**Kick-off: platform trolley for heavy loads**

Our warehouse and workshop customers move boxed stock, stillages and machine parts between racks, benches and vans. They need a hand-pushed platform trolley that one person can steer fully loaded. Plan for 1,500 a year.

- **Load:** 750 kg evenly spread, with no permanent bending at 1.5 times that. A stillage puts a quarter of the load on each foot, 80 mm in from the platform's edges.
- **Duty:** 20,000 fully loaded trips on indoor floors that are washed down. A push of 300 N must start a full trolley across a 10 mm wide floor joint.
- **Platform:** 1200 x 600 mm outline, to match existing bays and benches. Outer corners rounded to at least 15 mm radius. The handle may overhang one end by up to 200 mm.
- **Passage:** 900 mm doorways, with the wheels in any position.
- **Loading surface:** no higher than 325 mm. Boxes are slid on by hand, so no fastener heads on top and nothing more than 2 mm above the surface along the open edges.
- **Handle:** grip 850 to 1100 mm above the floor. It takes 300 N of push, pull or lift. It comes off with hand tools for shipping and long loads, and fits either end.
- **User:** walks behind without kicking the wheels. Foot brakes, reached from the handle end, stop both rolling and steering.
- **Stacks:** boxes piled 600 mm high may lean towards the user with 300 N and must be held.
- **Empty mass:** under 40 kg, for two people to lift into a van.
- **Castors:** must suit the customers' spares, which have a 135 x 110 mm top plate with four 11 mm holes at 105 x 80 mm for M10 bolts. One must be changeable without removing the platform's surface.

Materials, processes and suppliers are open.

The designer's answer:

**What the loads come to**

The rated load is 7.36 kN, or 11.0 kN at the overload. With about 36 kg of trolley, the floor carries 786 kg: 197 kg per wheel on a flat floor, and 262 kg by the castor makers' rule of counting on only three wheels. A stillage foot brings 1.84 kN. A 300 N push on a grip near waist height bends the handle most at its foot, so that joint governs the 20,000 trips.

**Wheels that cross the joint and keep the deck low**

A wheel of radius R in a 10 mm gap needs a push of about 5/R of its load to climb out. Two wheels drop in together, carrying 3,860 N. Allowing 1.5% rolling resistance on the other pair, a 160 mm wheel needs 241 + 58 = 299 N, which leaves nothing in hand. A 200 mm wheel needs 193 + 58 = 251 N. A 250 mm wheel would raise the deck by 50 mm to 342 mm, over the limit. I choose 200 x 48 mm wheels with elastic rubber tyres and roller bearings, in bought castors rated at 350 kg.

Four swivel castors would turn on the spot, but nothing would hold a loaded trolley straight. Two fixed castors go at the front and two swivel castors under the handle. The swivel pair have brakes that lock wheel and swivel together.

**A board inside a steel rim**

The deck is 12 mm birch plywood with phenolic film on both faces. Steel sheet of the same stiffness would be about 4 mm thick and weigh some 20 kg against the board's 5 kg, which would take the trolley past 40 kg. Laid on top of the frame, the board's edges would take every knock. It therefore lies inside the frame, 0.7 mm below the rim, and is screwed from below through eight lugs.

The side rails are 50.8 x 25.4 x 1.9 mm box tube in S355, on edge. At the overload each carries 4.6 N/mm between castors 1,000 mm apart, with 100 mm overhangs: 575 - 23 = 552 Nm at the middle. Over a section modulus of 3,420 mm³ that is 161 MPa, against a yield of 355 MPa. With the swivel wheels trailing outwards, the span grows by 60 mm and the stress to about 185 MPa. Three cross members, 38.1 mm high, support the board at 412.7 mm pitch. At the overload the middle one carries 4.0 kN: 4.0 x 549 / 8 = 275 Nm over 1,800 mm³, or 153 MPa.

Beyond the outer cross members the board runs on for 147 mm. A stillage foot stands there, about 107 mm from the nearest end lug, so a triangular gusset supports each corner.

**Corners that also hold the handle**

The handle needs a socket at each corner. Sockets inside a mitred frame would move the legs 25 mm further into the load space and cut deep notches in the board. Instead, each socket is the corner: an upright tube of 34.9 mm diameter with the rails coped and welded to it. This gives a 17.5 mm corner radius.

**Stopping the handle from rocking**

The handle is 26.9 x 2 mm tube, and its legs enter the sockets by 60.2 mm. Simply dropped in, with 0.9 mm of play before coating, the grip would rock about 0.9/60 x 680 = 10 mm each way, and the handle would lift out when used to raise the trolley. So each leg stands on a steel tab across the socket's foot, and an M10 bolt from below pulls it down. At 35 Nm the bolt clamps with about 17.5 kN.

The push acts 740 mm above the tab: 300 x 0.74 / 2 = 111 Nm per leg. That gives 122 MPa in the tube (modulus 907 mm³). The tab's two welds lie about 23 mm apart, so each takes 4.8 kN. A square-edged tab, 2 mm up in the socket, would have room only for a fillet with a 1.4 mm throat. A 2.5 mm bevel raises the throat to 3.5 mm and brings the average stress to about 55 MPa, where welds in S355 are allowed about 240 MPa under static load.

The upper handle is cranked 42 degrees, which puts the grip 167 mm behind the legs. When the trolley is pushed, the brake pedals trail 84 mm beyond the platform, and the grip's centre is 66 mm behind them. 
A crossbar alone would let a box slide past that lies wholly below or above it. A backboard of the deck's plywood therefore closes the handle from just above the deck up to 600 mm. It lies on the load side of the legs, where leaning boxes press it home, and takes 12 mm of the load's length. The legs bend away 465 mm above the frame, so the board's top 135 mm stand free. With 300 N at the middle of the top edge, that strip spans 565 mm between the legs: 42 Nm over a section modulus of 3,240 mm³, or 13 MPa, where birch plywood breaks at 30 MPa or more. At the legs' feet the same force gives 300 x 0.66 / 2 = 99 Nm each, less than the push does.

Four screws from behind hold the backboard to the crossbar. With the crossbar close under the bends, at 412 mm, their lever would be 53 mm and their load 300 x 135 / 53 = 764 N. At 300 mm the lever is 165 mm and the load 245 N, or 61 N per screw, where 10 mm of thread in birch plywood holds several hundred.

The two free sockets are closed against dirt. A bought cap's head would stand 4.7 mm above the deck, where 2 mm is allowed. So each cap is a headless polyethylene plug. It stands on the tab, where nothing can press it further down, and ends flush with the rim. The handle bolts' key pushes it out from below, through the tab's hole.

**Castor mounts reached from below**

Each castor sits in the bay between end rail and cross member, under a 4.76 mm plate that laps 10 mm beneath three frame tubes. Its free edge is bent up as a stiffening flange. Loose nuts would be out of reach under the deck, so M10 weld nuts are fixed to the plate. The turning fork passes about 5 mm below the handle bolts.

**Making 1,500 a year**

- Rails, cross members and crossbar are sawn from stock tube. Rails and crossbar are coped, and all have vents in the underside. The crossbar is also drilled for the backboard's screws.
- Mounts, tabs, lugs and gussets are laser-cut. The mounts are then bent, and the tabs' bevels milled.
- Sockets and leg nuts are turned, and so are the caps, from polyethylene bar.
- The hoop is bent on a CNC draw bender, with one radius for all four bends.
- The deck and backboard are routed from film-faced sheet, and their cut edges are sealed.
- Frame and handle are MIG welded in jigs, then powder coated. Coating comes before any wood or plastic is fitted.

Castors, screws, washers and weld nuts are bought.

**Order of assembly**

1. Lay rails, sockets and tabs in the jig. Add the mounts with their nuts, then cross members, lugs and gussets; clamp and weld.
2. Weld crossbar and leg nuts into the hoop.
3. Plug the threads and coat both weldments.
4. Bolt on the castor brackets, turning each swivel fork off the bolt it covers, then fit the wheels.
5. Lay in the deck and screw it from below.
6. Screw the backboard to the handle from behind. Drop in the handle, bolt it, and press in the caps.

**Check against the brief**

*Strength.* The rails and cross members pass the overload by calculation; deck, mounts and welds are to be proof-loaded, so the target is to be tested. Stillage feet: to be tested. Handle at 300 N: the tube and tab welds pass by calculation; the joint is to be tested. The 20,000 trips: to be tested, with most doubt about the socket wall beside the tab weld, whose fatigue stress must be worked out before release.

*Size.* Outline 1200 x 600 mm: met. Corner radius: met, 17.5 mm (at least 15). Handle overhang: met, 164 mm (limit 200). Doorways: met, 802 mm of 900 with both swivel castors turned outwards. Surface height: met, 292 mm (limit 325). Grip height: met, 973 mm at its centre (850 to 1100). Empty mass: met by sum, about 36 kg of 40 (frame 13.6, castors 10.1, deck 5.2, handle with backboard 6.2, the rest fasteners, weld and powder).

*Loading.* No fastener heads on top: met, as the deck's screws enter from below. Nothing above 2 mm: met, with the rim and the caps 0.7 mm above the deck. The caps' grip is to be tried in a coated socket. Stacks: backboard, screws and legs pass by calculation; to be tested with 300 N at the backboard's top edge.

*Use.* Starting across a joint: to be tested. Steering by one person at full load: to be tested. Foot room: to be tested. Brake holding: to be tested. Brake reach: met after pushing, missed after pulling, when the pedals swing under the deck until the trolley is nudged forward. Before release, both brakes must be made workable by foot from either end, whichever way the castors point. A bracket that allows this on the 135 x 110 mm plate is still to be found, and it must stay within the 4 kg in hand. The model still has the present brakes. Handle removal and fit at either end: met with two bolts, though at the front it is away from the brakes. Castor interface and changing: met, with M10 nuts at 105 x 80 mm and all four bolts undone from below. Wash-down: to be tested; tubes and sockets drain, but a damaged deck edge would let water in.

One weak spot remains. If a stiff frame stood on two diagonal wheels, each would carry 393 kg, above the 350 kg rating. I rely on the frame's twist and the soft tyres to share the load, which isn't shown yet. The wheel loads must be worked out from both stiffnesses and measured on an uneven floor; if one exceeds 350 kg, the castors must be replaced by stronger ones.

design.py (build123d, millimetres) builds the pieces and their assembly, and ends with product, the parts list, where each made piece names the folder of its shop programs. Its other words: bodies: what moves as one, the first standing still; joins: how the copies of a body hold; joints: a tree, each at 0 in the pose drawn; holds_by: the pair that keeps a setting, or hand, or load; stops: copies that meet at the end of a range; rolls: how it runs on the floor; order: each copy with the way it comes from, and how far; show: about six seconds of the product at work; along: threaded on before the wire is fixed; carries: the load of its use; yearly: how many are made in a year; spec: the ratings, loads, sizes and flows of such a product.

FILE: design.py
"""Platform trolley for 750 kg: welded tube frame, plywood deck, bolted-in handle, two fixed and two braked swivel castors."""
from math import cos, radians, sin, tan

from build123d import *


STEEL = "structural steel S355"
BOARD = "plywood"  # birch, bought with black phenolic wear film on both faces

# Frame
LENGTH, WIDTH = 1200, 600
RAIL_W, RAIL_H, RAIL_WALL = 25.4, 50.8, 1.9  # 2 x 1 inch box tube
TUBE_EDGE_R = 3
CROSS_W, CROSS_H, CROSS_WALL = 25.4, 38.1, 1.5
VENT_D, VENT_X, VENT_Y = 5, 380, 140  # vent and drain each tube from below, clear of the mounts
SOCKET_D, SOCKET_L, SOCKET_EDGE_R, STUB_D = 34.925, 67, 2, 32  # 1 3/8 inch tube
SOCKET_BORE, SOCKET_LEAD = 27.8, 0.5  # bored for 3/4 inch pipe at its largest and two coats of powder
RAIL_SETBACK = 6  # the cope's outer tip ends 1 thick on the socket, and the weld fills the step
FIT_GAP = 0.2  # round a leg nut, and at each end of a tab and of a mount's flange
PLATE_T = 4.76  # mounts and tabs
TAB_W, TAB_HOLE_D, TAB_RECESS = 22, 12, 2
TAB_BEVEL = 2.5  # the groove for the weld that carries the handle's moment into the socket
MOUNT_LAP, MOUNT_R, MOUNT_RELIEF_R, MOUNT_WINDOW_D = 10, 5, 20.5, 70
FLANGE_Y, FLANGE_LAND, FLANGE_R, FLANGE_H = -55, 3, 9, 28  # the mount's stiffening edge
LUG_T, LUG_W, LUG_L, LUG_R = 3.42, 36, 26, 6
LUG_HOLE_D, LUG_HOLE_AT = 6, 16  # wide enough to take up the weldment's scatter
END_LUG_Y = 100
GUSSET_L, GUSSET_TIP, GUSSET_RELIEF_R = 55, 6, 22

# Deck
DECK_T, DECK_GAP, DECK_RELIEF_R = 12, 2, 19.5
DECK_CHAMFER = 3  # clears the weld beads on lugs, gussets and cross members
PILOT_D, PILOT_DEPTH = 3, 9.2

# Handle
HANDLE_D, HANDLE_WALL = 26.9, 2  # 3/4 inch pipe size
BEND_R, CRANK_ANGLE = 76, 42
LEG_CHAMFER = 1
LEG_NUT_H, LEG_NUT_BEVEL = 12, 2
CROSSBAR_RISE, CRANK_RISE, GRIP_RISE = 300, 494, 680  # above the frame
COPE_D, CROSSBAR_SETBACK = 27, 8  # the cope's blunt tips stand back from the leg's axis
CAP_RIB, CAP_GRIP, CAP_RIB_AT = 1.2, 0.08, (3, 8, 13)  # the ribs grip the bore at these depths
BACK_W, BACK_RISE, BACK_GAP, BACK_R = 580, 600, 2, 20  # backboard: its top and foot are taken from the top of the frame
BACK_SCREW_L, BACK_PILOT, BACK_HOLE_D, BACK_SCREW_AT = 38, 10.5, 5, (-230, -80, 80, 230)

# Castors: standard top plate 135 x 110, holes at 105 x 80 for M10
CASTOR_X, CASTOR_Y, CASTOR_H = 500, 216, 237
CASTOR_L, CASTOR_W, CASTOR_R = 135, 110, 10
BOLT_PITCH_X, BOLT_PITCH_Y, BOLT_HOLE_D = 105, 80, 11
FORK_T, FORK_GAP, BOSS_R, FIXED_BOSS_R = 4, 59, 18, 14
PANEL_W, FLARE_RUN, FLARE_R = 52, 20, 10  # pressed form of the fixed fork's legs
TRAIL, HEAD_D, CROWN_Z, RAKE_ANGLE = 60, 100, 220, 30
RACE_D, KINGPIN_D, KINGPIN_HEAD_D, PIVOT_PLAY = 84, 16, 30, 0.1
PIVOT_X, PIVOT_Z, PIVOT_D, RIVET_HEAD_D = -76, 209, 6, 9
CROWN_END, WING_END, WING_TOP, WING_BOTTOM = -84, -152, 198, 185
LEG_HOLE_D, LEG_HOLE_Z = 6, 158
RIB_R, RIB_L, RIB_SUNK, RIB_LEAN, RIBS = 4, 26, 1.5, 50, [(64, 201), (51, 209), (38, 216)]  # on the head: bearing and height of each
PEDAL_T, PEDAL_END, PEDAL_PLAY, PEDAL_STROKE = 3, -184, 0.5, 14
SHOE_W, SHOE_ANGLE, SHOE_BITE = 36, 36, 1.5  # the shoe presses into the tread behind the wheel's top
WHEEL_D, TYRE_W, TREAD_W, TREAD_CROWN, SHOULDER_R = 200, 48, 38, 2, 4
RIM_D, RIM_T, WEB_T, HUB_D, HUB_L = 158, 8, 10, 46, 58
BEARING_D, BEARING_BORE, BEARING_L, BEARING_PLAY, SLEEVE_D, LIP_BORE = 30, 20, 52, 0.1, 19.8, 21
AXLE_D, AXLE_L, AXLE_HOLE_D = 12, 85, 12.4
AXLE_SHANK = 65  # plain into the far leg
SWIVEL_POSES = (6, 20)

# Standard fasteners
AXLE_AF, AXLE_HEAD_H, AXLE_NUT_H, AXLE_NUT_OVERALL = 18, 7.5, 10.8, 14.4
BOLT_D, BOLT_LEAD, BOLT_L, BOLT_HEAD_D, BOLT_HEAD_H, BOLT_KEY = 10, 1.5, 20, 17.5, 5.5, 6
NUT_AF, NUT_H, NUT_PILOT_D, NUT_PILOT_H, NUT_HOLE_D = 17, 7, 12.4, 1, 12.5  # DIN 929 weld nut and its hole
SCREW_D, SCREW_L, SCREW_HEAD_D, SCREW_HEAD_H = 4.2, 13, 8, 3.5
DECK_WASHER_D, DECK_WASHER_BORE, DECK_WASHER_T = 12, 4.3, 1

# Places that follow from the sizes
FRAME_BOTTOM = CASTOR_H + PLATE_T
FRAME_TOP = FRAME_BOTTOM + RAIL_H
DECK_Z = FRAME_BOTTOM + CROSS_H
INNER_X, INNER_Y = LENGTH / 2 - RAIL_W, WIDTH / 2 - RAIL_W
BAY = 2 * (INNER_X - CASTOR_X)  # between end rail and cross member; the castor stands in its middle
CROSS_PITCH = INNER_X - BAY - CROSS_W / 2
CROSS_L = 2 * INNER_Y  # the jig's clamps close the side rails onto the cross members
SOCKET_X, SOCKET_Y = (LENGTH - SOCKET_D) / 2, (WIDTH - SOCKET_D) / 2
SOCKET_Z = FRAME_TOP - SOCKET_L
COPE_OFFSET = (SOCKET_D - RAIL_W) / 2  # puts each rail's outer face flush with the socket
TAB_D = SOCKET_BORE - 2 * FIT_GAP
LEG_DEPTH = SOCKET_L - TAB_RECESS - PLATE_T
LEG_NUT_D = HANDLE_D - 2 * (HANDLE_WALL + FIT_GAP)
CROSSBAR_L = 2 * (SOCKET_Y - CROSSBAR_SETBACK)
CRANK_REACH = (GRIP_RISE - CRANK_RISE) * tan(radians(CRANK_ANGLE))
AXLE_Z = WHEEL_D / 2
FORK_W = FORK_GAP + 2 * FORK_T
SIDES = (-1, 1)
CORNERS = [(sx, sy) for sx in SIDES for sy in SIDES]
LUGS = [Location((sx * CROSS_PITCH / 2, sy * INNER_Y), -90 * sy) for sx, sy in CORNERS]
LUGS += [Location((sx * INNER_X, sy * END_LUG_Y), 90 + 90 * sx) for sx, sy in CORNERS]
DECK_SCREWS = [lug * Pos(LUG_HOLE_AT, 0) for lug in LUGS]
ON_BASE = (Align.CENTER, Align.CENTER, Align.MIN)
HANGING = (Align.CENTER, Align.CENTER, Align.MAX)


def box_tube(width, height, wall, length, vent_at):
    """Box tube along x, with a vent in its underside toward each end."""
    with BuildPart() as tube:
        with BuildSketch(Plane.YZ):
            RectangleRounded(width, height, TUBE_EDGE_R)
            RectangleRounded(width - 2 * wall, height - 2 * wall, TUBE_EDGE_R - wall, mode=Mode.SUBTRACT)
        extrude(amount=length / 2, both=True)
        with Locations((0, 0, -height / 2)), GridLocations(2 * vent_at, 0, 2, 1):
            Cylinder(VENT_D / 2, 2 * wall, align=ON_BASE, mode=Mode.SUBTRACT)
    return tube.part


def rail(socket_at, vent_at):
    """Sawn square and coped for a socket at each end; outer face at -y."""
    with BuildPart() as part:
        add(box_tube(RAIL_W, RAIL_H, RAIL_WALL, 2 * (socket_at - RAIL_SETBACK), vent_at))
        with Locations((0, COPE_OFFSET)), GridLocations(2 * socket_at, 0, 2, 1):
            Hole(SOCKET_D / 2)
    return part.part


def make_side_rail():
    return rail(SOCKET_X, VENT_X)


def make_end_rail():
    return rail(SOCKET_Y, VENT_Y)


def make_cross_member():
    return box_tube(CROSS_W, CROSS_H, CROSS_WALL, CROSS_L, VENT_Y)


def make_socket():
    """Corner post as high as the rails, with a slimmer stub below them."""
    with BuildPart() as socket:
        Cylinder(STUB_D / 2, SOCKET_L, align=ON_BASE)
        with Locations((0, 0, SOCKET_L)):
            Cylinder(SOCKET_D / 2, RAIL_H, align=HANGING)
        fillet(socket.edges().group_by(Axis.Z)[-1], SOCKET_EDGE_R)
        Hole(SOCKET_BORE / 2)
        chamfer(socket.edges().group_by(Axis.Z)[-1].sort_by(SortBy.RADIUS)[0], SOCKET_LEAD)
    return socket.part


def make_socket_tab():
    """Bridges the socket's foot, welded in its bevels: the handle's leg is bolted down on it, and water drains past its flats."""
    with BuildPart() as tab:
        Cylinder(TAB_D / 2, PLATE_T, align=ON_BASE)
        chamfer(tab.edges().group_by(Axis.Z)[0], TAB_BEVEL)
        Box(SOCKET_D, TAB_W, PLATE_T, align=ON_BASE, mode=Mode.INTERSECT)
        Hole(TAB_HOLE_D / 2)
    return tab.part


def mount_base():
    """Laps under side rail, end rail and cross member; relieved for a socket at either hand."""
    with BuildSketch() as base:
        with Locations((0, FLANGE_Y)):
            Rectangle(BAY + 2 * MOUNT_LAP, INNER_Y + MOUNT_LAP - CASTOR_Y - FLANGE_Y, align=(Align.CENTER, Align.MIN))
        with Locations([(side * (SOCKET_X - CASTOR_X), SOCKET_Y - CASTOR_Y) for side in SIDES]):
            Circle(MOUNT_RELIEF_R, mode=Mode.SUBTRACT)
        fillet(base.vertices(), MOUNT_R)
        Circle(MOUNT_WINDOW_D / 2, mode=Mode.SUBTRACT)
        with GridLocations(BOLT_PITCH_X, BOLT_PITCH_Y, 2, 2):
            Circle(NUT_HOLE_D / 2, mode=Mode.SUBTRACT)
    return base.sketch


def make_castor_mount():
    with BuildPart() as mount:
        extrude(mount_base(), amount=PLATE_T)
        with BuildSketch(Plane.YZ):
            with Locations((FLANGE_Y, FLANGE_H)):
                RectangleRounded(2 * (FLANGE_LAND + FLANGE_R + PLATE_T), 2 * FLANGE_H, FLANGE_R + PLATE_T)
                RectangleRounded(2 * (FLANGE_LAND + FLANGE_R), 2 * (FLANGE_H - PLATE_T), FLANGE_R, mode=Mode.SUBTRACT)
                Rectangle(BAY, FLANGE_H, align=Align.MAX, mode=Mode.INTERSECT)
        extrude(amount=BAY / 2 - FIT_GAP, both=True)
    return mount.part


def make_deck_lug():
    with BuildPart() as lug:
        with BuildSketch() as plan:
            Rectangle(LUG_L, LUG_W, align=(Align.MIN, Align.CENTER))
            fillet(plan.vertices().group_by(Axis.X)[-1], LUG_R)
            with Locations((LUG_HOLE_AT, 0)):
                Circle(LUG_HOLE_D / 2, mode=Mode.SUBTRACT)
        extrude(amount=LUG_T)
    return lug.part


def make_deck_gusset():
    """Carries a corner of the deck. Origin: where the rails' inner faces would meet."""
    with BuildPart() as gusset:
        with BuildSketch():
            Polygon((0, 0), (GUSSET_L, 0), (GUSSET_L, GUSSET_TIP), (GUSSET_TIP, GUSSET_L), (0, GUSSET_L), align=None)
            with Locations((INNER_X - SOCKET_X, INNER_Y - SOCKET_Y)):
                Circle(GUSSET_RELIEF_R, mode=Mode.SUBTRACT)
        extrude(amount=LUG_T)
    return gusset.part


def make_deck():
    """Routed from film-faced sheet, sealed at its cut edges and screwed from below."""
    with BuildPart() as deck:
        with BuildSketch():
            Rectangle(2 * (INNER_X - DECK_GAP), 2 * (INNER_Y - DECK_GAP))
            with GridLocations(2 * SOCKET_X, 2 * SOCKET_Y, 2, 2):
                Circle(DECK_RELIEF_R, mode=Mode.SUBTRACT)
        extrude(amount=DECK_T)
        chamfer(deck.edges().group_by(Axis.Z)[0], DECK_CHAMFER)
        with Locations(DECK_SCREWS):
            Cylinder(PILOT_D / 2, PILOT_DEPTH, align=ON_BASE, mode=Mode.SUBTRACT)
    return deck.part


def make_handle_hoop():
    """Origin: between the legs, level with the top of the frame."""
    leg = [(0, -LEG_DEPTH), (0, CRANK_RISE), (-CRANK_REACH, GRIP_RISE)]
    with BuildPart() as hoop:
        with BuildLine() as path:
            FilletPolyline([(x, -SOCKET_Y, z) for x, z in leg] + [(x, SOCKET_Y, z) for x, z in leg[::-1]], radius=BEND_R)
        with BuildSketch(Plane((0, -SOCKET_Y, -LEG_DEPTH))):
            Circle(HANDLE_D / 2)
            Circle(HANDLE_D / 2 - HANDLE_WALL, mode=Mode.SUBTRACT)
        sweep(path=path.wire())
        chamfer(hoop.edges().group_by(Axis.Z)[0].sort_by(SortBy.RADIUS)[-2:], LEG_CHAMFER)
    return hoop.part


def make_leg_nut():
    """Welded into a leg's end, in the groove that its bevel leaves, and dressed flush."""
    with BuildPart() as nut:
        Cylinder(LEG_NUT_D / 2, LEG_NUT_H, align=ON_BASE)
        chamfer(nut.edges().group_by(Axis.Z)[0], LEG_NUT_BEVEL)
        Hole(BOLT_D / 2)
    return nut.part


def make_crossbar():
    with BuildPart() as bar:
        with BuildSketch(Plane.YZ):
            Circle(HANDLE_D / 2)
            Circle(HANDLE_D / 2 - HANDLE_WALL, mode=Mode.SUBTRACT)
        extrude(amount=CROSSBAR_L / 2, both=True)
        with GridLocations(2 * SOCKET_Y, 0, 2, 1):
            Hole(COPE_D / 2)
        Cylinder(VENT_D / 2, HANDLE_D, align=HANGING, mode=Mode.SUBTRACT)
        with Locations([Location((x, 0, 0), (90, 0, 0)) for x in BACK_SCREW_AT]):
            Cylinder(BACK_HOLE_D / 2, 2 * HANDLE_D, mode=Mode.SUBTRACT)
    return bar.part


def make_backboard():
    """Keeps leaning boxes off the user. Origin: in its back face, level with the top of the frame."""
    with BuildPart() as board:
        with BuildSketch(Plane.YZ):
            with Locations((0, (BACK_RISE + BACK_GAP) / 2)):
                RectangleRounded(BACK_W, BACK_RISE - BACK_GAP, BACK_R)
        extrude(amount=DECK_T)
        with Locations([Location((0, y, CROSSBAR_RISE), (0, 90, 0)) for y in BACK_SCREW_AT]):
            Cylinder(PILOT_D / 2, BACK_PILOT, align=ON_BASE, mode=Mode.SUBTRACT)
    return board.part


def make_cap():
    """Headless plug for a free socket: stands on the tab, ends flush with the rim, and is pushed out through the tab's hole."""
    with BuildPart() as cap:
        Cylinder(SOCKET_BORE / 2 - CAP_RIB, LEG_DEPTH, align=HANGING)
        with Locations([(0, 0, -depth) for depth in CAP_RIB_AT]):
            Cylinder((SOCKET_BORE + CAP_GRIP) / 2, CAP_RIB)
    return cap.part


# The castors' origin lies on the floor
def top_plate():
    with BuildPart() as plate:
        with BuildSketch(Plane.XY.offset(CASTOR_H)):
            RectangleRounded(CASTOR_L, CASTOR_W, CASTOR_R)
            with GridLocations(BOLT_PITCH_X, BOLT_PITCH_Y, 2, 2):
                Circle(BOLT_HOLE_D / 2, mode=Mode.SUBTRACT)
        extrude(amount=-FORK_T)
    return plate.part


def make_fixed_fork():
    # A base and two tapered legs, whose middle panels are set in to the hub; the bends between base and legs are left off
    half = [(CASTOR_L, CASTOR_W / 2), (PANEL_W / 2 + FLARE_RUN, CASTOR_W / 2), (PANEL_W / 2, FORK_W / 2)]
    with BuildPart() as fork:
        with BuildSketch() as plan:
            Polygon(*half, (0, FORK_W / 2), (0, 0), (CASTOR_L, 0), align=None)
            mirror(about=Plane.YZ)
            mirror(about=Plane.XZ)
            fillet(plan.vertices().filter_by(lambda v: 0 < abs(v.X) < CASTOR_L), FLARE_R)
        extrude(amount=CASTOR_H)
        with BuildSketch():
            add(plan.sketch)
            offset(amount=-FORK_T)
        extrude(amount=CASTOR_H, mode=Mode.SUBTRACT)
        with BuildSketch(Plane.XZ):
            with Locations((0, CASTOR_H - FORK_T / 2)):
                Rectangle(CASTOR_L, FORK_T)
            with Locations((0, AXLE_Z)):
                Circle(FIXED_BOSS_R)
            make_hull()
            with Locations((0, AXLE_Z)):
                Circle(AXLE_HOLE_D / 2, mode=Mode.SUBTRACT)
        extrude(amount=CASTOR_W, both=True, mode=Mode.INTERSECT)
        with BuildSketch():
            RectangleRounded(CASTOR_L, CASTOR_W, CASTOR_R)
        extrude(amount=CASTOR_H, mode=Mode.INTERSECT)
        add(top_plate())
    return fork.part


def make_swivel_plate():
    # Top plate, race and king pin; the two ball rows lie inside the bought head
    with BuildPart() as plate:
        add(top_plate())
        with Locations((0, 0, CROWN_Z)):
            Cylinder(RACE_D / 2, CASTOR_H - FORK_T - CROWN_Z, align=ON_BASE)
            Cylinder(KINGPIN_D / 2, 2 * FORK_T, align=HANGING)
        with Locations((0, 0, CROWN_Z - FORK_T - 2 * PIVOT_PLAY)):
            Cylinder(KINGPIN_HEAD_D / 2, FORK_T, align=HANGING)
    return plate.part


def make_swivel_fork():
    """Drawn shell: round ribbed head, raked legs, and two wings that carry the pedal's rivet."""
    with BuildPart() as fork:
        with BuildSketch() as plan:
            Circle(HEAD_D / 2)
            Rectangle(WHEEL_D, FORK_W, align=(Align.MAX, Align.CENTER))
            fillet(plan.vertices().filter_by(lambda v: -HEAD_D < v.X < 0), FLARE_R)
        extrude(amount=CROWN_Z)
        with Locations([Rot(0, 0, s * turn) * Location((HEAD_D / 2 - RIB_SUNK, 0, z), (-s * RIB_LEAN, 0, 0)) for s in SIDES for turn, z in RIBS]):
            Cone(RIB_R, RIB_R / 4, RIB_L)
        with BuildSketch():
            add(plan.sketch)
            offset(amount=-FORK_T)
        extrude(amount=CROWN_Z - FORK_T, mode=Mode.SUBTRACT)
        with BuildSketch(Plane.XZ) as side:
            with BuildLine():
                boss = CenterArc((-TRAIL, AXLE_Z), BOSS_R, 180, 180 - RAKE_ANGLE)
                FilletPolyline(boss @ 0, (-TRAIL - BOSS_R + FORK_T, WING_BOTTOM - FORK_T), (WING_END, WING_BOTTOM), radius=FLARE_R)
                Polyline((WING_END, WING_BOTTOM), (WING_END, WING_TOP), (CROWN_END, CROWN_Z), (HEAD_D / 2 + FORK_T, CROWN_Z))
                TangentArc(boss @ 1, (HEAD_D / 2 + FORK_T, CROWN_Z), tangent=boss % 1)
            make_face()
            fillet(side.vertices().group_by(Axis.X)[0], FORK_T)
            with Locations((-TRAIL, AXLE_Z)):
                Circle(AXLE_HOLE_D / 2, mode=Mode.SUBTRACT)
            with Locations((-TRAIL, LEG_HOLE_Z)):
                Circle(LEG_HOLE_D / 2, mode=Mode.SUBTRACT)
        extrude(amount=HEAD_D, both=True, mode=Mode.INTERSECT)
        with Locations((CROWN_END, 0, CROWN_Z)):
            Box(WHEEL_D, FORK_GAP, WHEEL_D, align=(Align.MAX, Align.CENTER, Align.CENTER), mode=Mode.SUBTRACT)
        Hole(KINGPIN_D / 2 + PIVOT_PLAY)
        with Locations(Location((PIVOT_X, 0, PIVOT_Z), (90, 0, 0))):
            Cylinder(PIVOT_D / 2, FORK_W)
            with Locations((0, 0, -FORK_W / 2), (0, 0, FORK_W / 2)):
                Cylinder(RIVET_HEAD_D / 2, FORK_T)
    return fork.part


def make_brake_pedal():
    # The over-centre cam, leaf and swivel lock that hold pedal and shoe lie inside the bought brake
    top = CROWN_Z - FORK_T - PIVOT_PLAY
    lean = radians(SHOE_ANGLE)
    reach = WHEEL_D / 2 + PEDAL_T - SHOE_BITE
    pressed = Vector(-TRAIL - reach * sin(lean) - PIVOT_X, AXLE_Z + reach * cos(lean) - PIVOT_Z)
    shoe = pressed.rotate(Axis.Z, -PEDAL_STROKE) + Vector(PIVOT_X, PIVOT_Z)
    with BuildPart() as pedal:
        with BuildSketch(Plane.XZ):
            upper = [(PIVOT_X, top), (CROWN_END - FORK_T, top), (WING_END, WING_TOP), (PEDAL_END, WING_TOP)]
            Polygon(*upper, *[(x, z - PEDAL_T) for x, z in upper[::-1]], align=None)
            with Locations((PIVOT_X, PIVOT_Z)):
                Circle(top - PIVOT_Z)
                Circle(PIVOT_D / 2 + PIVOT_PLAY, mode=Mode.SUBTRACT)
        extrude(amount=FORK_GAP / 2 - PEDAL_PLAY, both=True)
        chamfer(pedal.edges().filter_by(Axis.Z).group_by(Axis.X)[0], FLARE_R)
        with BuildSketch(Plane.XZ):
            with Locations(shoe):
                Circle(PEDAL_T)
                Rectangle(PEDAL_T, 2 * CROWN_Z, align=(Align.MAX, Align.MIN))
            Polygon(*[(x, z - PEDAL_T / 2) for x, z in upper], (PEDAL_END, 0), (PIVOT_X, 0), align=None, mode=Mode.INTERSECT)
        extrude(amount=SHOE_W / 2, both=True)
    return pedal.part


# Wheel and axle lie along z, about the middle of the hub.
def make_tyre():
    with BuildPart() as tyre:
        with BuildSketch(Plane.XZ) as section:
            with BuildLine():
                edge = WHEEL_D / 2 - TREAD_CROWN
                tread = ThreePointArc((edge, -TREAD_W / 2), (WHEEL_D / 2, 0), (edge, TREAD_W / 2))
                Polyline(tread @ 1, (RIM_D / 2, TYRE_W / 2), (RIM_D / 2, -TYRE_W / 2), tread @ 0)
            make_face()
            fillet(section.vertices().group_by(Axis.X)[-1], SHOULDER_R)
        revolve(axis=Axis.Z)
    return tyre.part

def make_wheel_centre():
    # The hub's end lips are pressed-in rings, drawn as one with it
    with BuildPart() as centre:
        with BuildSketch(Plane.XZ) as section:
            with Locations((LIP_BORE / 2, 0)):
                Rectangle((HUB_D - LIP_BORE) / 2, HUB_L, align=(Align.MIN, Align.CENTER))
                Rectangle((RIM_D - LIP_BORE) / 2, WEB_T, align=(Align.MIN, Align.CENTER))
            with Locations((RIM_D / 2, 0)):
                Rectangle(RIM_T, TYRE_W, align=(Align.MAX, Align.CENTER))
            fillet(section.vertices().filter_by(lambda v: abs(v.Y) < WEB_T), RIM_T)
            fillet(section.vertices().filter_by(lambda v: abs(v.Y) >= TYRE_W / 2 and BEARING_D < 2 * v.X < RIM_D), SHOULDER_R)
        revolve(axis=Axis.Z)
        Cylinder(BEARING_D / 2, BEARING_L, mode=Mode.SUBTRACT)
    return centre.part


def ring(outside, bore, length, align=Align.CENTER):
    with BuildPart() as part:
        Cylinder(outside / 2, length, align=align)
        Hole(bore / 2)
    return part.part


def make_roller_bearing():
    # Caged rollers between the hub's end lips, drawn as one ring
    return ring(BEARING_D - BEARING_PLAY, BEARING_BORE, BEARING_L - BEARING_PLAY)


def make_axle_sleeve():
    """Longer than the hub, so that the nut clamps the fork on it and the wheel stays free."""
    return ring(SLEEVE_D, AXLE_HOLE_D, FORK_GAP)


def hexagon(across, height):
    with BuildPart() as part:
        with BuildSketch():
            RegularPolygon(across / 2, 6, major_radius=False)
        extrude(amount=height)
        with BuildSketch(Plane.XZ) as turned:
            Rectangle(0.6 * across, height, align=Align.MIN)
            chamfer(turned.vertices().group_by(Axis.X)[-1], 0.1 * across)
        revolve(axis=Axis.Z, mode=Mode.INTERSECT)
    return part.part


def make_axle_bolt():
    with BuildPart() as bolt:
        add(hexagon(AXLE_AF, AXLE_HEAD_H))
        Cylinder(AXLE_D / 2, AXLE_L, align=HANGING)
        chamfer(bolt.edges().group_by(Axis.Z)[0], AXLE_D / 20)
    return bolt.part

def make_axle_nut():
    with BuildPart() as nut:
        add(hexagon(AXLE_AF, AXLE_NUT_H))
        Cylinder(0.47 * AXLE_AF, AXLE_NUT_OVERALL, align=ON_BASE)
        fillet(nut.edges().group_by(Axis.Z)[-1], AXLE_D / 8)
        Hole(AXLE_D / 2)
    return nut.part


def make_castor_bolt():
    with BuildPart() as bolt:
        Cylinder(BOLT_HEAD_D / 2, BOLT_HEAD_H, align=ON_BASE)
        fillet(bolt.edges().group_by(Axis.Z)[-1], 0.8 * BOLT_HEAD_H)
        Cylinder(BOLT_D / 2, BOLT_L, align=HANGING)
        with BuildSketch(Plane.XY.offset(BOLT_HEAD_H)):
            RegularPolygon(BOLT_KEY / 2, 6, major_radius=False)
        extrude(amount=-0.6 * BOLT_HEAD_H, mode=Mode.SUBTRACT)
    return bolt.part


def make_castor_nut():
    with BuildPart() as nut:
        with BuildSketch():
            RegularPolygon(NUT_AF / 2, 6, major_radius=False)
        extrude(amount=NUT_H)
        Cylinder(NUT_PILOT_D / 2, NUT_PILOT_H, align=HANGING)
        Hole(BOLT_D / 2)
    return nut.part


def make_deck_washer():
    return ring(DECK_WASHER_D, DECK_WASHER_BORE, DECK_WASHER_T, ON_BASE)


def make_deck_screw(length=SCREW_L):
    with BuildPart() as screw:
        Cylinder(SCREW_HEAD_D / 2, SCREW_HEAD_H, align=ON_BASE)
        fillet(screw.edges().group_by(Axis.Z)[-1], SCREW_HEAD_H / 2)
        Cylinder(SCREW_D / 2, length, align=HANGING)
        chamfer(screw.edges().group_by(Axis.Z)[0], 0.4 * SCREW_D)
    return screw.part


# Castors 1 and 2 swivel, 3 and 4 are fixed; the axle nuts face outward.
CASTORS = [Pos(sx * CASTOR_X, sy * CASTOR_Y) for sx, sy in CORNERS]
SWIVELS = [castor * Rot(0, 0, pose) for castor, pose in zip(CASTORS, SWIVEL_POSES)]
FORKS = [swivel * Pos(-TRAIL, 0) for swivel in SWIVELS] + CASTORS[2:]
AXLES = [fork * Pos(0, 0, AXLE_Z) * Rot(90 * sy, 0, 0) for fork, (_, sy) in zip(FORKS, CORNERS)]
BOLTS = [castor * hole for castor in CASTORS for hole in GridLocations(BOLT_PITCH_X, BOLT_PITCH_Y, 2, 2).locations]
SOCKETS = [Pos(sx * SOCKET_X, sy * SOCKET_Y, SOCKET_Z) for sx, sy in CORNERS]
TABS = [socket * Pos(0, 0, TAB_RECESS) for socket in SOCKETS]
GUSSETS = [Location((sx * INNER_X, sy * INNER_Y), turn) for (sx, sy), turn in zip(CORNERS, (0, -90, 90, 180))]
MOUNTS = [Location((sx * CASTOR_X, sy * CASTOR_Y, CASTOR_H), 90 - 90 * sy) for sx, sy in CORNERS]
RAIL_Z = FRAME_BOTTOM + RAIL_H / 2
OVER = Rot(180, 0, 0)
BACK_SCREWS = [Pos(-SOCKET_X - HANDLE_D / 2, y, FRAME_TOP + CROSSBAR_RISE) * Rot(0, -90, 0) for y in BACK_SCREW_AT]

if __name__ == "__main__":
    side_rail, end_rail, cross_member = make_side_rail(), make_end_rail(), make_cross_member()
    socket, tab, mount, lug, cap = make_socket(), make_socket_tab(), make_castor_mount(), make_deck_lug(), make_cap()
    swivel_plate, swivel_fork, pedal, fixed_fork = make_swivel_plate(), make_swivel_fork(), make_brake_pedal(), make_fixed_fork()
    tyre, centre, bearing, sleeve = make_tyre(), make_wheel_centre(), make_roller_bearing(), make_axle_sleeve()
    axle_bolt, axle_nut, screw, deck_washer = make_axle_bolt(), make_axle_nut(), make_deck_screw(), make_deck_washer()
    bolt, nut, leg_nut, gusset = make_castor_bolt(), make_castor_nut(), make_leg_nut(), make_deck_gusset()
    back_screw = make_deck_screw(BACK_SCREW_L)
    assembly = Compound(children=[
        *[Location((0, s * (WIDTH - RAIL_W) / 2, RAIL_Z), 90 + 90 * s) * side_rail for s in SIDES],  # Side rail
        *[Location((s * (LENGTH - RAIL_W) / 2, 0, RAIL_Z), 90 * s) * end_rail for s in SIDES],  # End rail
        *[Location((k * CROSS_PITCH, 0, FRAME_BOTTOM + CROSS_H / 2), 90) * cross_member for k in (-1, 0, 1)],  # Cross member
        *[place * socket for place in SOCKETS],  # Socket
        *[place * tab for place in TABS],  # Socket tab
        *[place * mount for place in MOUNTS],  # Castor mount
        *[Pos(0, 0, DECK_Z - LUG_T) * place * lug for place in LUGS],  # Deck lug
        *[Pos(0, 0, DECK_Z - LUG_T) * place * gusset for place in GUSSETS],  # Deck gusset
        Pos(0, 0, DECK_Z) * make_deck(),  # Deck-1
        *[Pos(0, 0, DECK_Z - LUG_T) * place * OVER * deck_washer for place in DECK_SCREWS],  # Deck washer
        *[Pos(0, 0, DECK_Z - LUG_T - DECK_WASHER_T) * place * OVER * screw for place in DECK_SCREWS],  # Deck screw
        Pos(-SOCKET_X, 0, FRAME_TOP) * make_handle_hoop(),  # Handle hoop-1
        Location((-SOCKET_X, 0, FRAME_TOP + CROSSBAR_RISE), 90) * make_crossbar(),  # Crossbar-1
        Pos(-SOCKET_X + HANDLE_D / 2, 0, FRAME_TOP) * make_backboard(),  # Backboard-1
        *[place * deck_washer for place in BACK_SCREWS],  # Backboard washer
        *[place * Pos(0, 0, DECK_WASHER_T) * back_screw for place in BACK_SCREWS],  # Backboard screw
        *[Pos(0, 0, PLATE_T) * place * leg_nut for place in TABS[:2]],  # Leg nut
        *[place * OVER * bolt for place in TABS[:2]],  # Handle bolt
        *[Pos(0, 0, SOCKET_L) * place * cap for place in SOCKETS[2:]],  # Cap
        *[place * swivel_plate for place in CASTORS[:2]],  # Swivel plate
        *[place * swivel_fork for place in SWIVELS],  # Swivel fork
        *[place * pedal for place in SWIVELS],  # Brake pedal
        *[place * fixed_fork for place in CASTORS[2:]],  # Fixed fork
        *[place * tyre for place in AXLES],  # Tyre
        *[place * centre for place in AXLES],  # Wheel centre
        *[place * bearing for place in AXLES],  # Roller bearing
        *[place * sleeve for place in AXLES],  # Axle sleeve
        *[place * Pos(0, 0, FORK_W / 2) * axle_bolt for place in AXLES],  # Axle bolt
        *[place * OVER * Pos(0, 0, FORK_W / 2) * axle_nut for place in AXLES],  # Axle nut
        *[Pos(0, 0, CASTOR_H - FORK_T) * place * OVER * bolt for place in BOLTS],  # Castor bolt
        *[Pos(0, 0, FRAME_BOTTOM) * place * nut for place in BOLTS],  # Castor nut
    ])


def copies(name, *numbers):
    return [f"{name}-{n}" for n in numbers]


def all_of(name, count):
    return copies(name, *range(1, count + 1))


def blue_steel(folder):
    return {"folder": folder, "material": STEEL, "finish": "#1540c0 paint"}  # powder coat


def put(names, way, travel):
    return {"put": names, "from": way, "travel": travel}


def axis_of(place):
    return list(place.z_axis.direction)


def swivelled(heading):
    return {f"swivel {n}": heading - pose for n, pose in enumerate(SWIVEL_POSES, 1)}


def thread(d, pitch, z0, z1, male=False):
    return [{"male": male, "d": d, "pitch": pitch, "from": [0, 0, z0], "to": [0, 0, z1]}]


UP, DOWN = [0, 0, 1], [0, 0, -1]
RATED_N = 7360  # 750 kg
GRIP = [-SOCKET_X - CRANK_REACH, 0, FRAME_TOP + GRIP_RISE]
SWIVEL_UNIT = "swivel castor bracket with total-lock brake for 200 x 48 wheel, plate 135 x 110, 350 kg"
WHEEL_UNIT = "solid wheel 200 x 48, bore 20, roller bearing, elastic rubber on nylon, 350 kg"
WHEELS = {n: [f"Tyre-{n}", f"Wheel centre-{n}", f"Roller bearing-{n}"] for n in (1, 2, 3, 4)}
PIVOTS = [swivel * Pos(PIVOT_X, 0, PIVOT_Z) * Rot(90, 0, 0) for swivel in SWIVELS]

# MIG welds, dressed flush round the frame's corners; the castor nuts are projection welded. No bead is drawn
# Each tab's weld fills its bevels and rises to the socket's foot, and leaves the bolt's seat and the drains free
CORNER_RAILS = {n: (f"Side rail-{(3 + sy) // 2}", f"End rail-{(3 + sx) // 2}") for n, (sx, sy) in enumerate(CORNERS, 1)}
MOUNT_NUTS = {n: copies("Castor nut", *range(4 * n - 3, 4 * n + 1)) for n in CORNER_RAILS}
WELDS = [(part, "Handle hoop-1") for part in ["Crossbar-1", *all_of("Leg nut", 2)]]
WELDS += [(member, side) for member in all_of("Cross member", 3) for side in all_of("Side rail", 2)]
for n, (side, end) in CORNER_RAILS.items():
    WELDS += [(f"Socket-{n}", side), (f"Socket-{n}", end), (f"Socket tab-{n}", f"Socket-{n}")]
    WELDS += [(f"Castor mount-{n}", other) for other in (side, end, "Cross member-1" if n < 3 else "Cross member-3")]
    WELDS += [(nut, f"Castor mount-{n}") for nut in MOUNT_NUTS[n]]
    WELDS += [(f"Deck lug-{n}", side), (f"Deck lug-{n + 4}", end), (f"Deck gusset-{n}", side), (f"Deck gusset-{n}", end)]

product = {
    "name": "Platform trolley",
    "yearly": 1500,
    "pieces": {
        "Side rail": blue_steel("side_rail"),
        "End rail": blue_steel("end_rail"),
        "Cross member": blue_steel("cross_member"),
        "Socket": blue_steel("socket"),
        "Socket tab": blue_steel("socket_tab"),
        "Castor mount": blue_steel("castor_mount"),
        "Deck lug": blue_steel("deck_lug"),
        "Deck gusset": blue_steel("deck_gusset"),
        "Handle hoop": blue_steel("handle_hoop"),
        "Crossbar": blue_steel("crossbar"),
        "Leg nut": {**blue_steel("leg_nut"), "threads": thread(BOLT_D, BOLT_LEAD, 0, LEG_NUT_H)},
        "Deck": {"folder": "deck", "material": BOARD, "finish": "#141414 plastic film"},
        "Backboard": {"folder": "backboard", "material": BOARD, "finish": "#141414 plastic film"},
        "Cap": {"folder": "cap", "material": "polyethylene", "finish": "black plastic"},
        "Swivel plate": {"bought": SWIVEL_UNIT, "material": "zinc steel", "finish": "zinc steel", "grams": 640},
        "Swivel fork": {"bought": SWIVEL_UNIT, "material": "zinc steel", "finish": "zinc steel", "grams": 690},
        "Brake pedal": {"bought": SWIVEL_UNIT, "material": "steel", "finish": "blackened steel", "grams": 190},
        "Fixed fork": {"bought": "fixed castor bracket for 200 x 48 wheel, plate 135 x 110, 350 kg", "material": "zinc steel", "finish": "zinc steel", "grams": 950},
        "Tyre": {"bought": WHEEL_UNIT, "material": "rubber", "finish": "#1540c0 rubber", "grams": 555},
        "Wheel centre": {"bought": WHEEL_UNIT, "material": "pa6", "finish": "black plastic", "grams": 445},
        "Roller bearing": {"bought": WHEEL_UNIT, "material": "steel", "finish": "steel", "grams": 90},
        "Axle sleeve": {"bought": "castor axle sleeve 19.8 x 59 for bore 20 and M12, hardened", "material": "steel", "finish": "zinc steel", "grams": 90},
        "Axle bolt": {"bought": "castor axle bolt M12x85 with plain shank 65, class 8.8", "material": "steel, class 8.8", "finish": "zinc steel", "grams": 92,
                      "threads": thread(AXLE_D, 1.75, -AXLE_SHANK, -AXLE_L, male=True)},
        "Axle nut": {"bought": "ISO7040 M12"},
        # Castor and handle bolts are one screw, set with thread lock from below; their nuts are plugged for the powder coat
        "Castor bolt": {"bought": "ISO7380 M10x20", "finish": "zinc steel"},
        "Handle bolt": {"bought": "ISO7380 M10x20", "finish": "zinc steel"},
        "Castor nut": {"bought": "hexagon weld nut DIN 929 M10, plain steel", "material": "mild steel", "finish": "#1540c0 paint", "grams": 10,
                       "threads": thread(BOLT_D, BOLT_LEAD, -NUT_PILOT_H, NUT_H)},
        "Deck washer": {"bought": "large or penny washer ISO7093 M4, 12 x 1, zinc steel", "material": "mild steel", "finish": "zinc steel", "grams": 0.77},
        "Deck screw": {"bought": "TAPPING 4.2x13"},
        "Backboard washer": {"bought": "large or penny washer ISO7093 M4, 12 x 1, zinc steel", "material": "mild steel", "finish": "zinc steel", "grams": 0.77},
        "Backboard screw": {"bought": "TAPPING 4.2x38"},
    },
    "bodies": {
        "frame": ["Side rail-1"],
        **{f"fork {n}": [f"{name}-{n}" for name in ("Swivel fork", "Axle sleeve", "Axle bolt", "Axle nut")] for n in (1, 2)},
        **{f"pedal {n}": [f"Brake pedal-{n}"] for n in (1, 2)},
        **{f"wheel {n}": wheel for n, wheel in WHEELS.items()},
    },
    "joins": [[*pair, "weld"] for pair in WELDS] + [[f"Cap-{n}", f"Socket-{n + 2}", "press"] for n in (1, 2)],
    "joints": [
        *[{"name": f"swivel {n}", "type": "hinge", "on": "frame", "moves": f"fork {n}", "at": list((place * Pos(0, 0, CROWN_Z)).position), "axis": UP}
          for n, place in enumerate(SWIVELS, 1)],
        # The bracket's own over-centre cam and leaf hold the pedal up or down, and also lock the swivel
        *[{"name": f"brake {n}", "type": "hinge", "on": f"fork {n}", "moves": f"pedal {n}", "at": list(place.position), "axis": axis_of(place),
           "range": [0, PEDAL_STROKE], "holds_by": [f"Brake pedal-{n}", f"Swivel fork-{n}"]} for n, place in enumerate(PIVOTS, 1)],
        *[{"name": f"wheel {n}", "type": "hinge", "on": f"fork {n}" if n < 3 else "frame", "moves": f"wheel {n}",
           "at": list(place.position), "axis": axis_of(place)} for n, place in enumerate(AXLES, 1)],
    ],
    "stops": [
        *[{"joint": f"brake {n}", "at": 0, "between": [f"Brake pedal-{n}", f"Swivel fork-{n}"]} for n in (1, 2)],
        # The shoe is in the tread here; the pedal's hard stop is inside the bracket, just past centre
        *[{"joint": f"brake {n}", "at": PEDAL_STROKE, "between": [f"Brake pedal-{n}", f"Tyre-{n}"]} for n in (1, 2)],
    ],
    "rolls": {"along": [1, 0, 0], "wheels": [[f"wheel {n}", f"Tyre-{n}"] for n in WHEELS]},
    "carries": [{"on": ["Deck-1"], "newtons": RATED_N}],  # evenly spread
    "order": [
        # The frame's pieces are all laid loose in a jig, then clamped and welded; pins hold the sockets at their spacing and the tabs at their height.
        put(["Side rail-1"], UP, 60),
        put(copies("Socket", 1, 3), DOWN, 80),
        put(all_of("End rail", 2), UP, 60),
        put(copies("Socket", 2, 4), DOWN, 80),
        put(["Side rail-2"], UP, 60),
        put(all_of("Socket tab", 4), DOWN, 20),
        *[{"group": f"mount {n}", "steps": [{"put": [f"Castor mount-{n}"]}, put(nuts, UP, 20)]} for n, nuts in MOUNT_NUTS.items()],
        *[put([f"@mount {n}"], DOWN, 40) for n in MOUNT_NUTS],
        put(all_of("Cross member", 3), UP, 60),  # the outer two are set to the mounts' flanges
        put(all_of("Deck lug", 8), DOWN, 60),
        put(all_of("Deck gusset", 4), UP, 30),
        # The frame is powder coated here, before anything is bolted on.
        put(all_of("Fixed fork", 2), DOWN, 40),
        *[put([f"Swivel plate-{n}", f"Swivel fork-{n}", f"Brake pedal-{n}"], DOWN, 40) for n in (1, 2)],
        put(copies("Castor bolt", 2, 3, 4, *range(6, 17)), DOWN, 180),
        put(copies("Castor bolt", 1, 5), DOWN, 180),  # each fork is swivelled off the bolt that it covers
        *[step for n, axle in enumerate(AXLES, 1) for step in (
            {"group": f"wheel {n}", "steps": [{"put": WHEELS[n]}, put([f"Axle sleeve-{n}"], axis_of(axle), 70)]},
            put([f"@wheel {n}"], DOWN, 140),
            put([f"Axle bolt-{n}"], axis_of(axle), 100),
            put([f"Axle nut-{n}"], axis_of(axle * OVER), 30))],
        put(["Deck-1"], UP, 30),
        put(all_of("Deck washer", 8), DOWN, 60),
        put(all_of("Deck screw", 8), DOWN, 60),
        # The handle is welded and coated apart, in a jig that sets the legs' spacing; the backboard follows the coat.
        {"group": "handle", "steps": [
            {"put": ["Handle hoop-1"]}, put(["Crossbar-1"], DOWN, 500), put(all_of("Leg nut", 2), DOWN, 20),
            put(["Backboard-1"], [1, 0, 0], 60),
            put(all_of("Backboard washer", 4), [-1, 0, 0], 60),
            put(all_of("Backboard screw", 4), [-1, 0, 0], 60)]},
        put(["@handle"], UP, 80),
        put(all_of("Handle bolt", 2), DOWN, 30),
        put(all_of("Cap", 2), UP, 80),
    ],
    "show": [
        {"move": swivelled(0), "seconds": 0.3},
        {"move": {"roll": 400}, "seconds": 1.8},
        {"move": swivelled(180), "seconds": 0.8},
        {"move": {"roll": 0}, "seconds": 1.5},
        {"move": {"swivel 1": 360, "swivel 2": 360}, "seconds": 0.8},
        {"move": {"brake 1": PEDAL_STROKE, "brake 2": PEDAL_STROKE}, "seconds": 0.8},
    ],
    "spec": {
        "size": [None, WIDTH, 990], "grams": 35500,
        "loads": [
            {"on": "Handle hoop-1", "newtons": 300, "way": [1, 0, 0], "at": GRIP},
            {"on": "Handle hoop-1", "newtons": 300, "way": UP, "at": GRIP},  # lifting the swivel end over a sill
            {"on": "Deck-1", "newtons": RATED_N / 4, "way": DOWN, "at": [INNER_X - GUSSET_L, INNER_Y - GUSSET_L, DECK_Z + DECK_T]},  # one foot of a stillage
        ],
    },
}
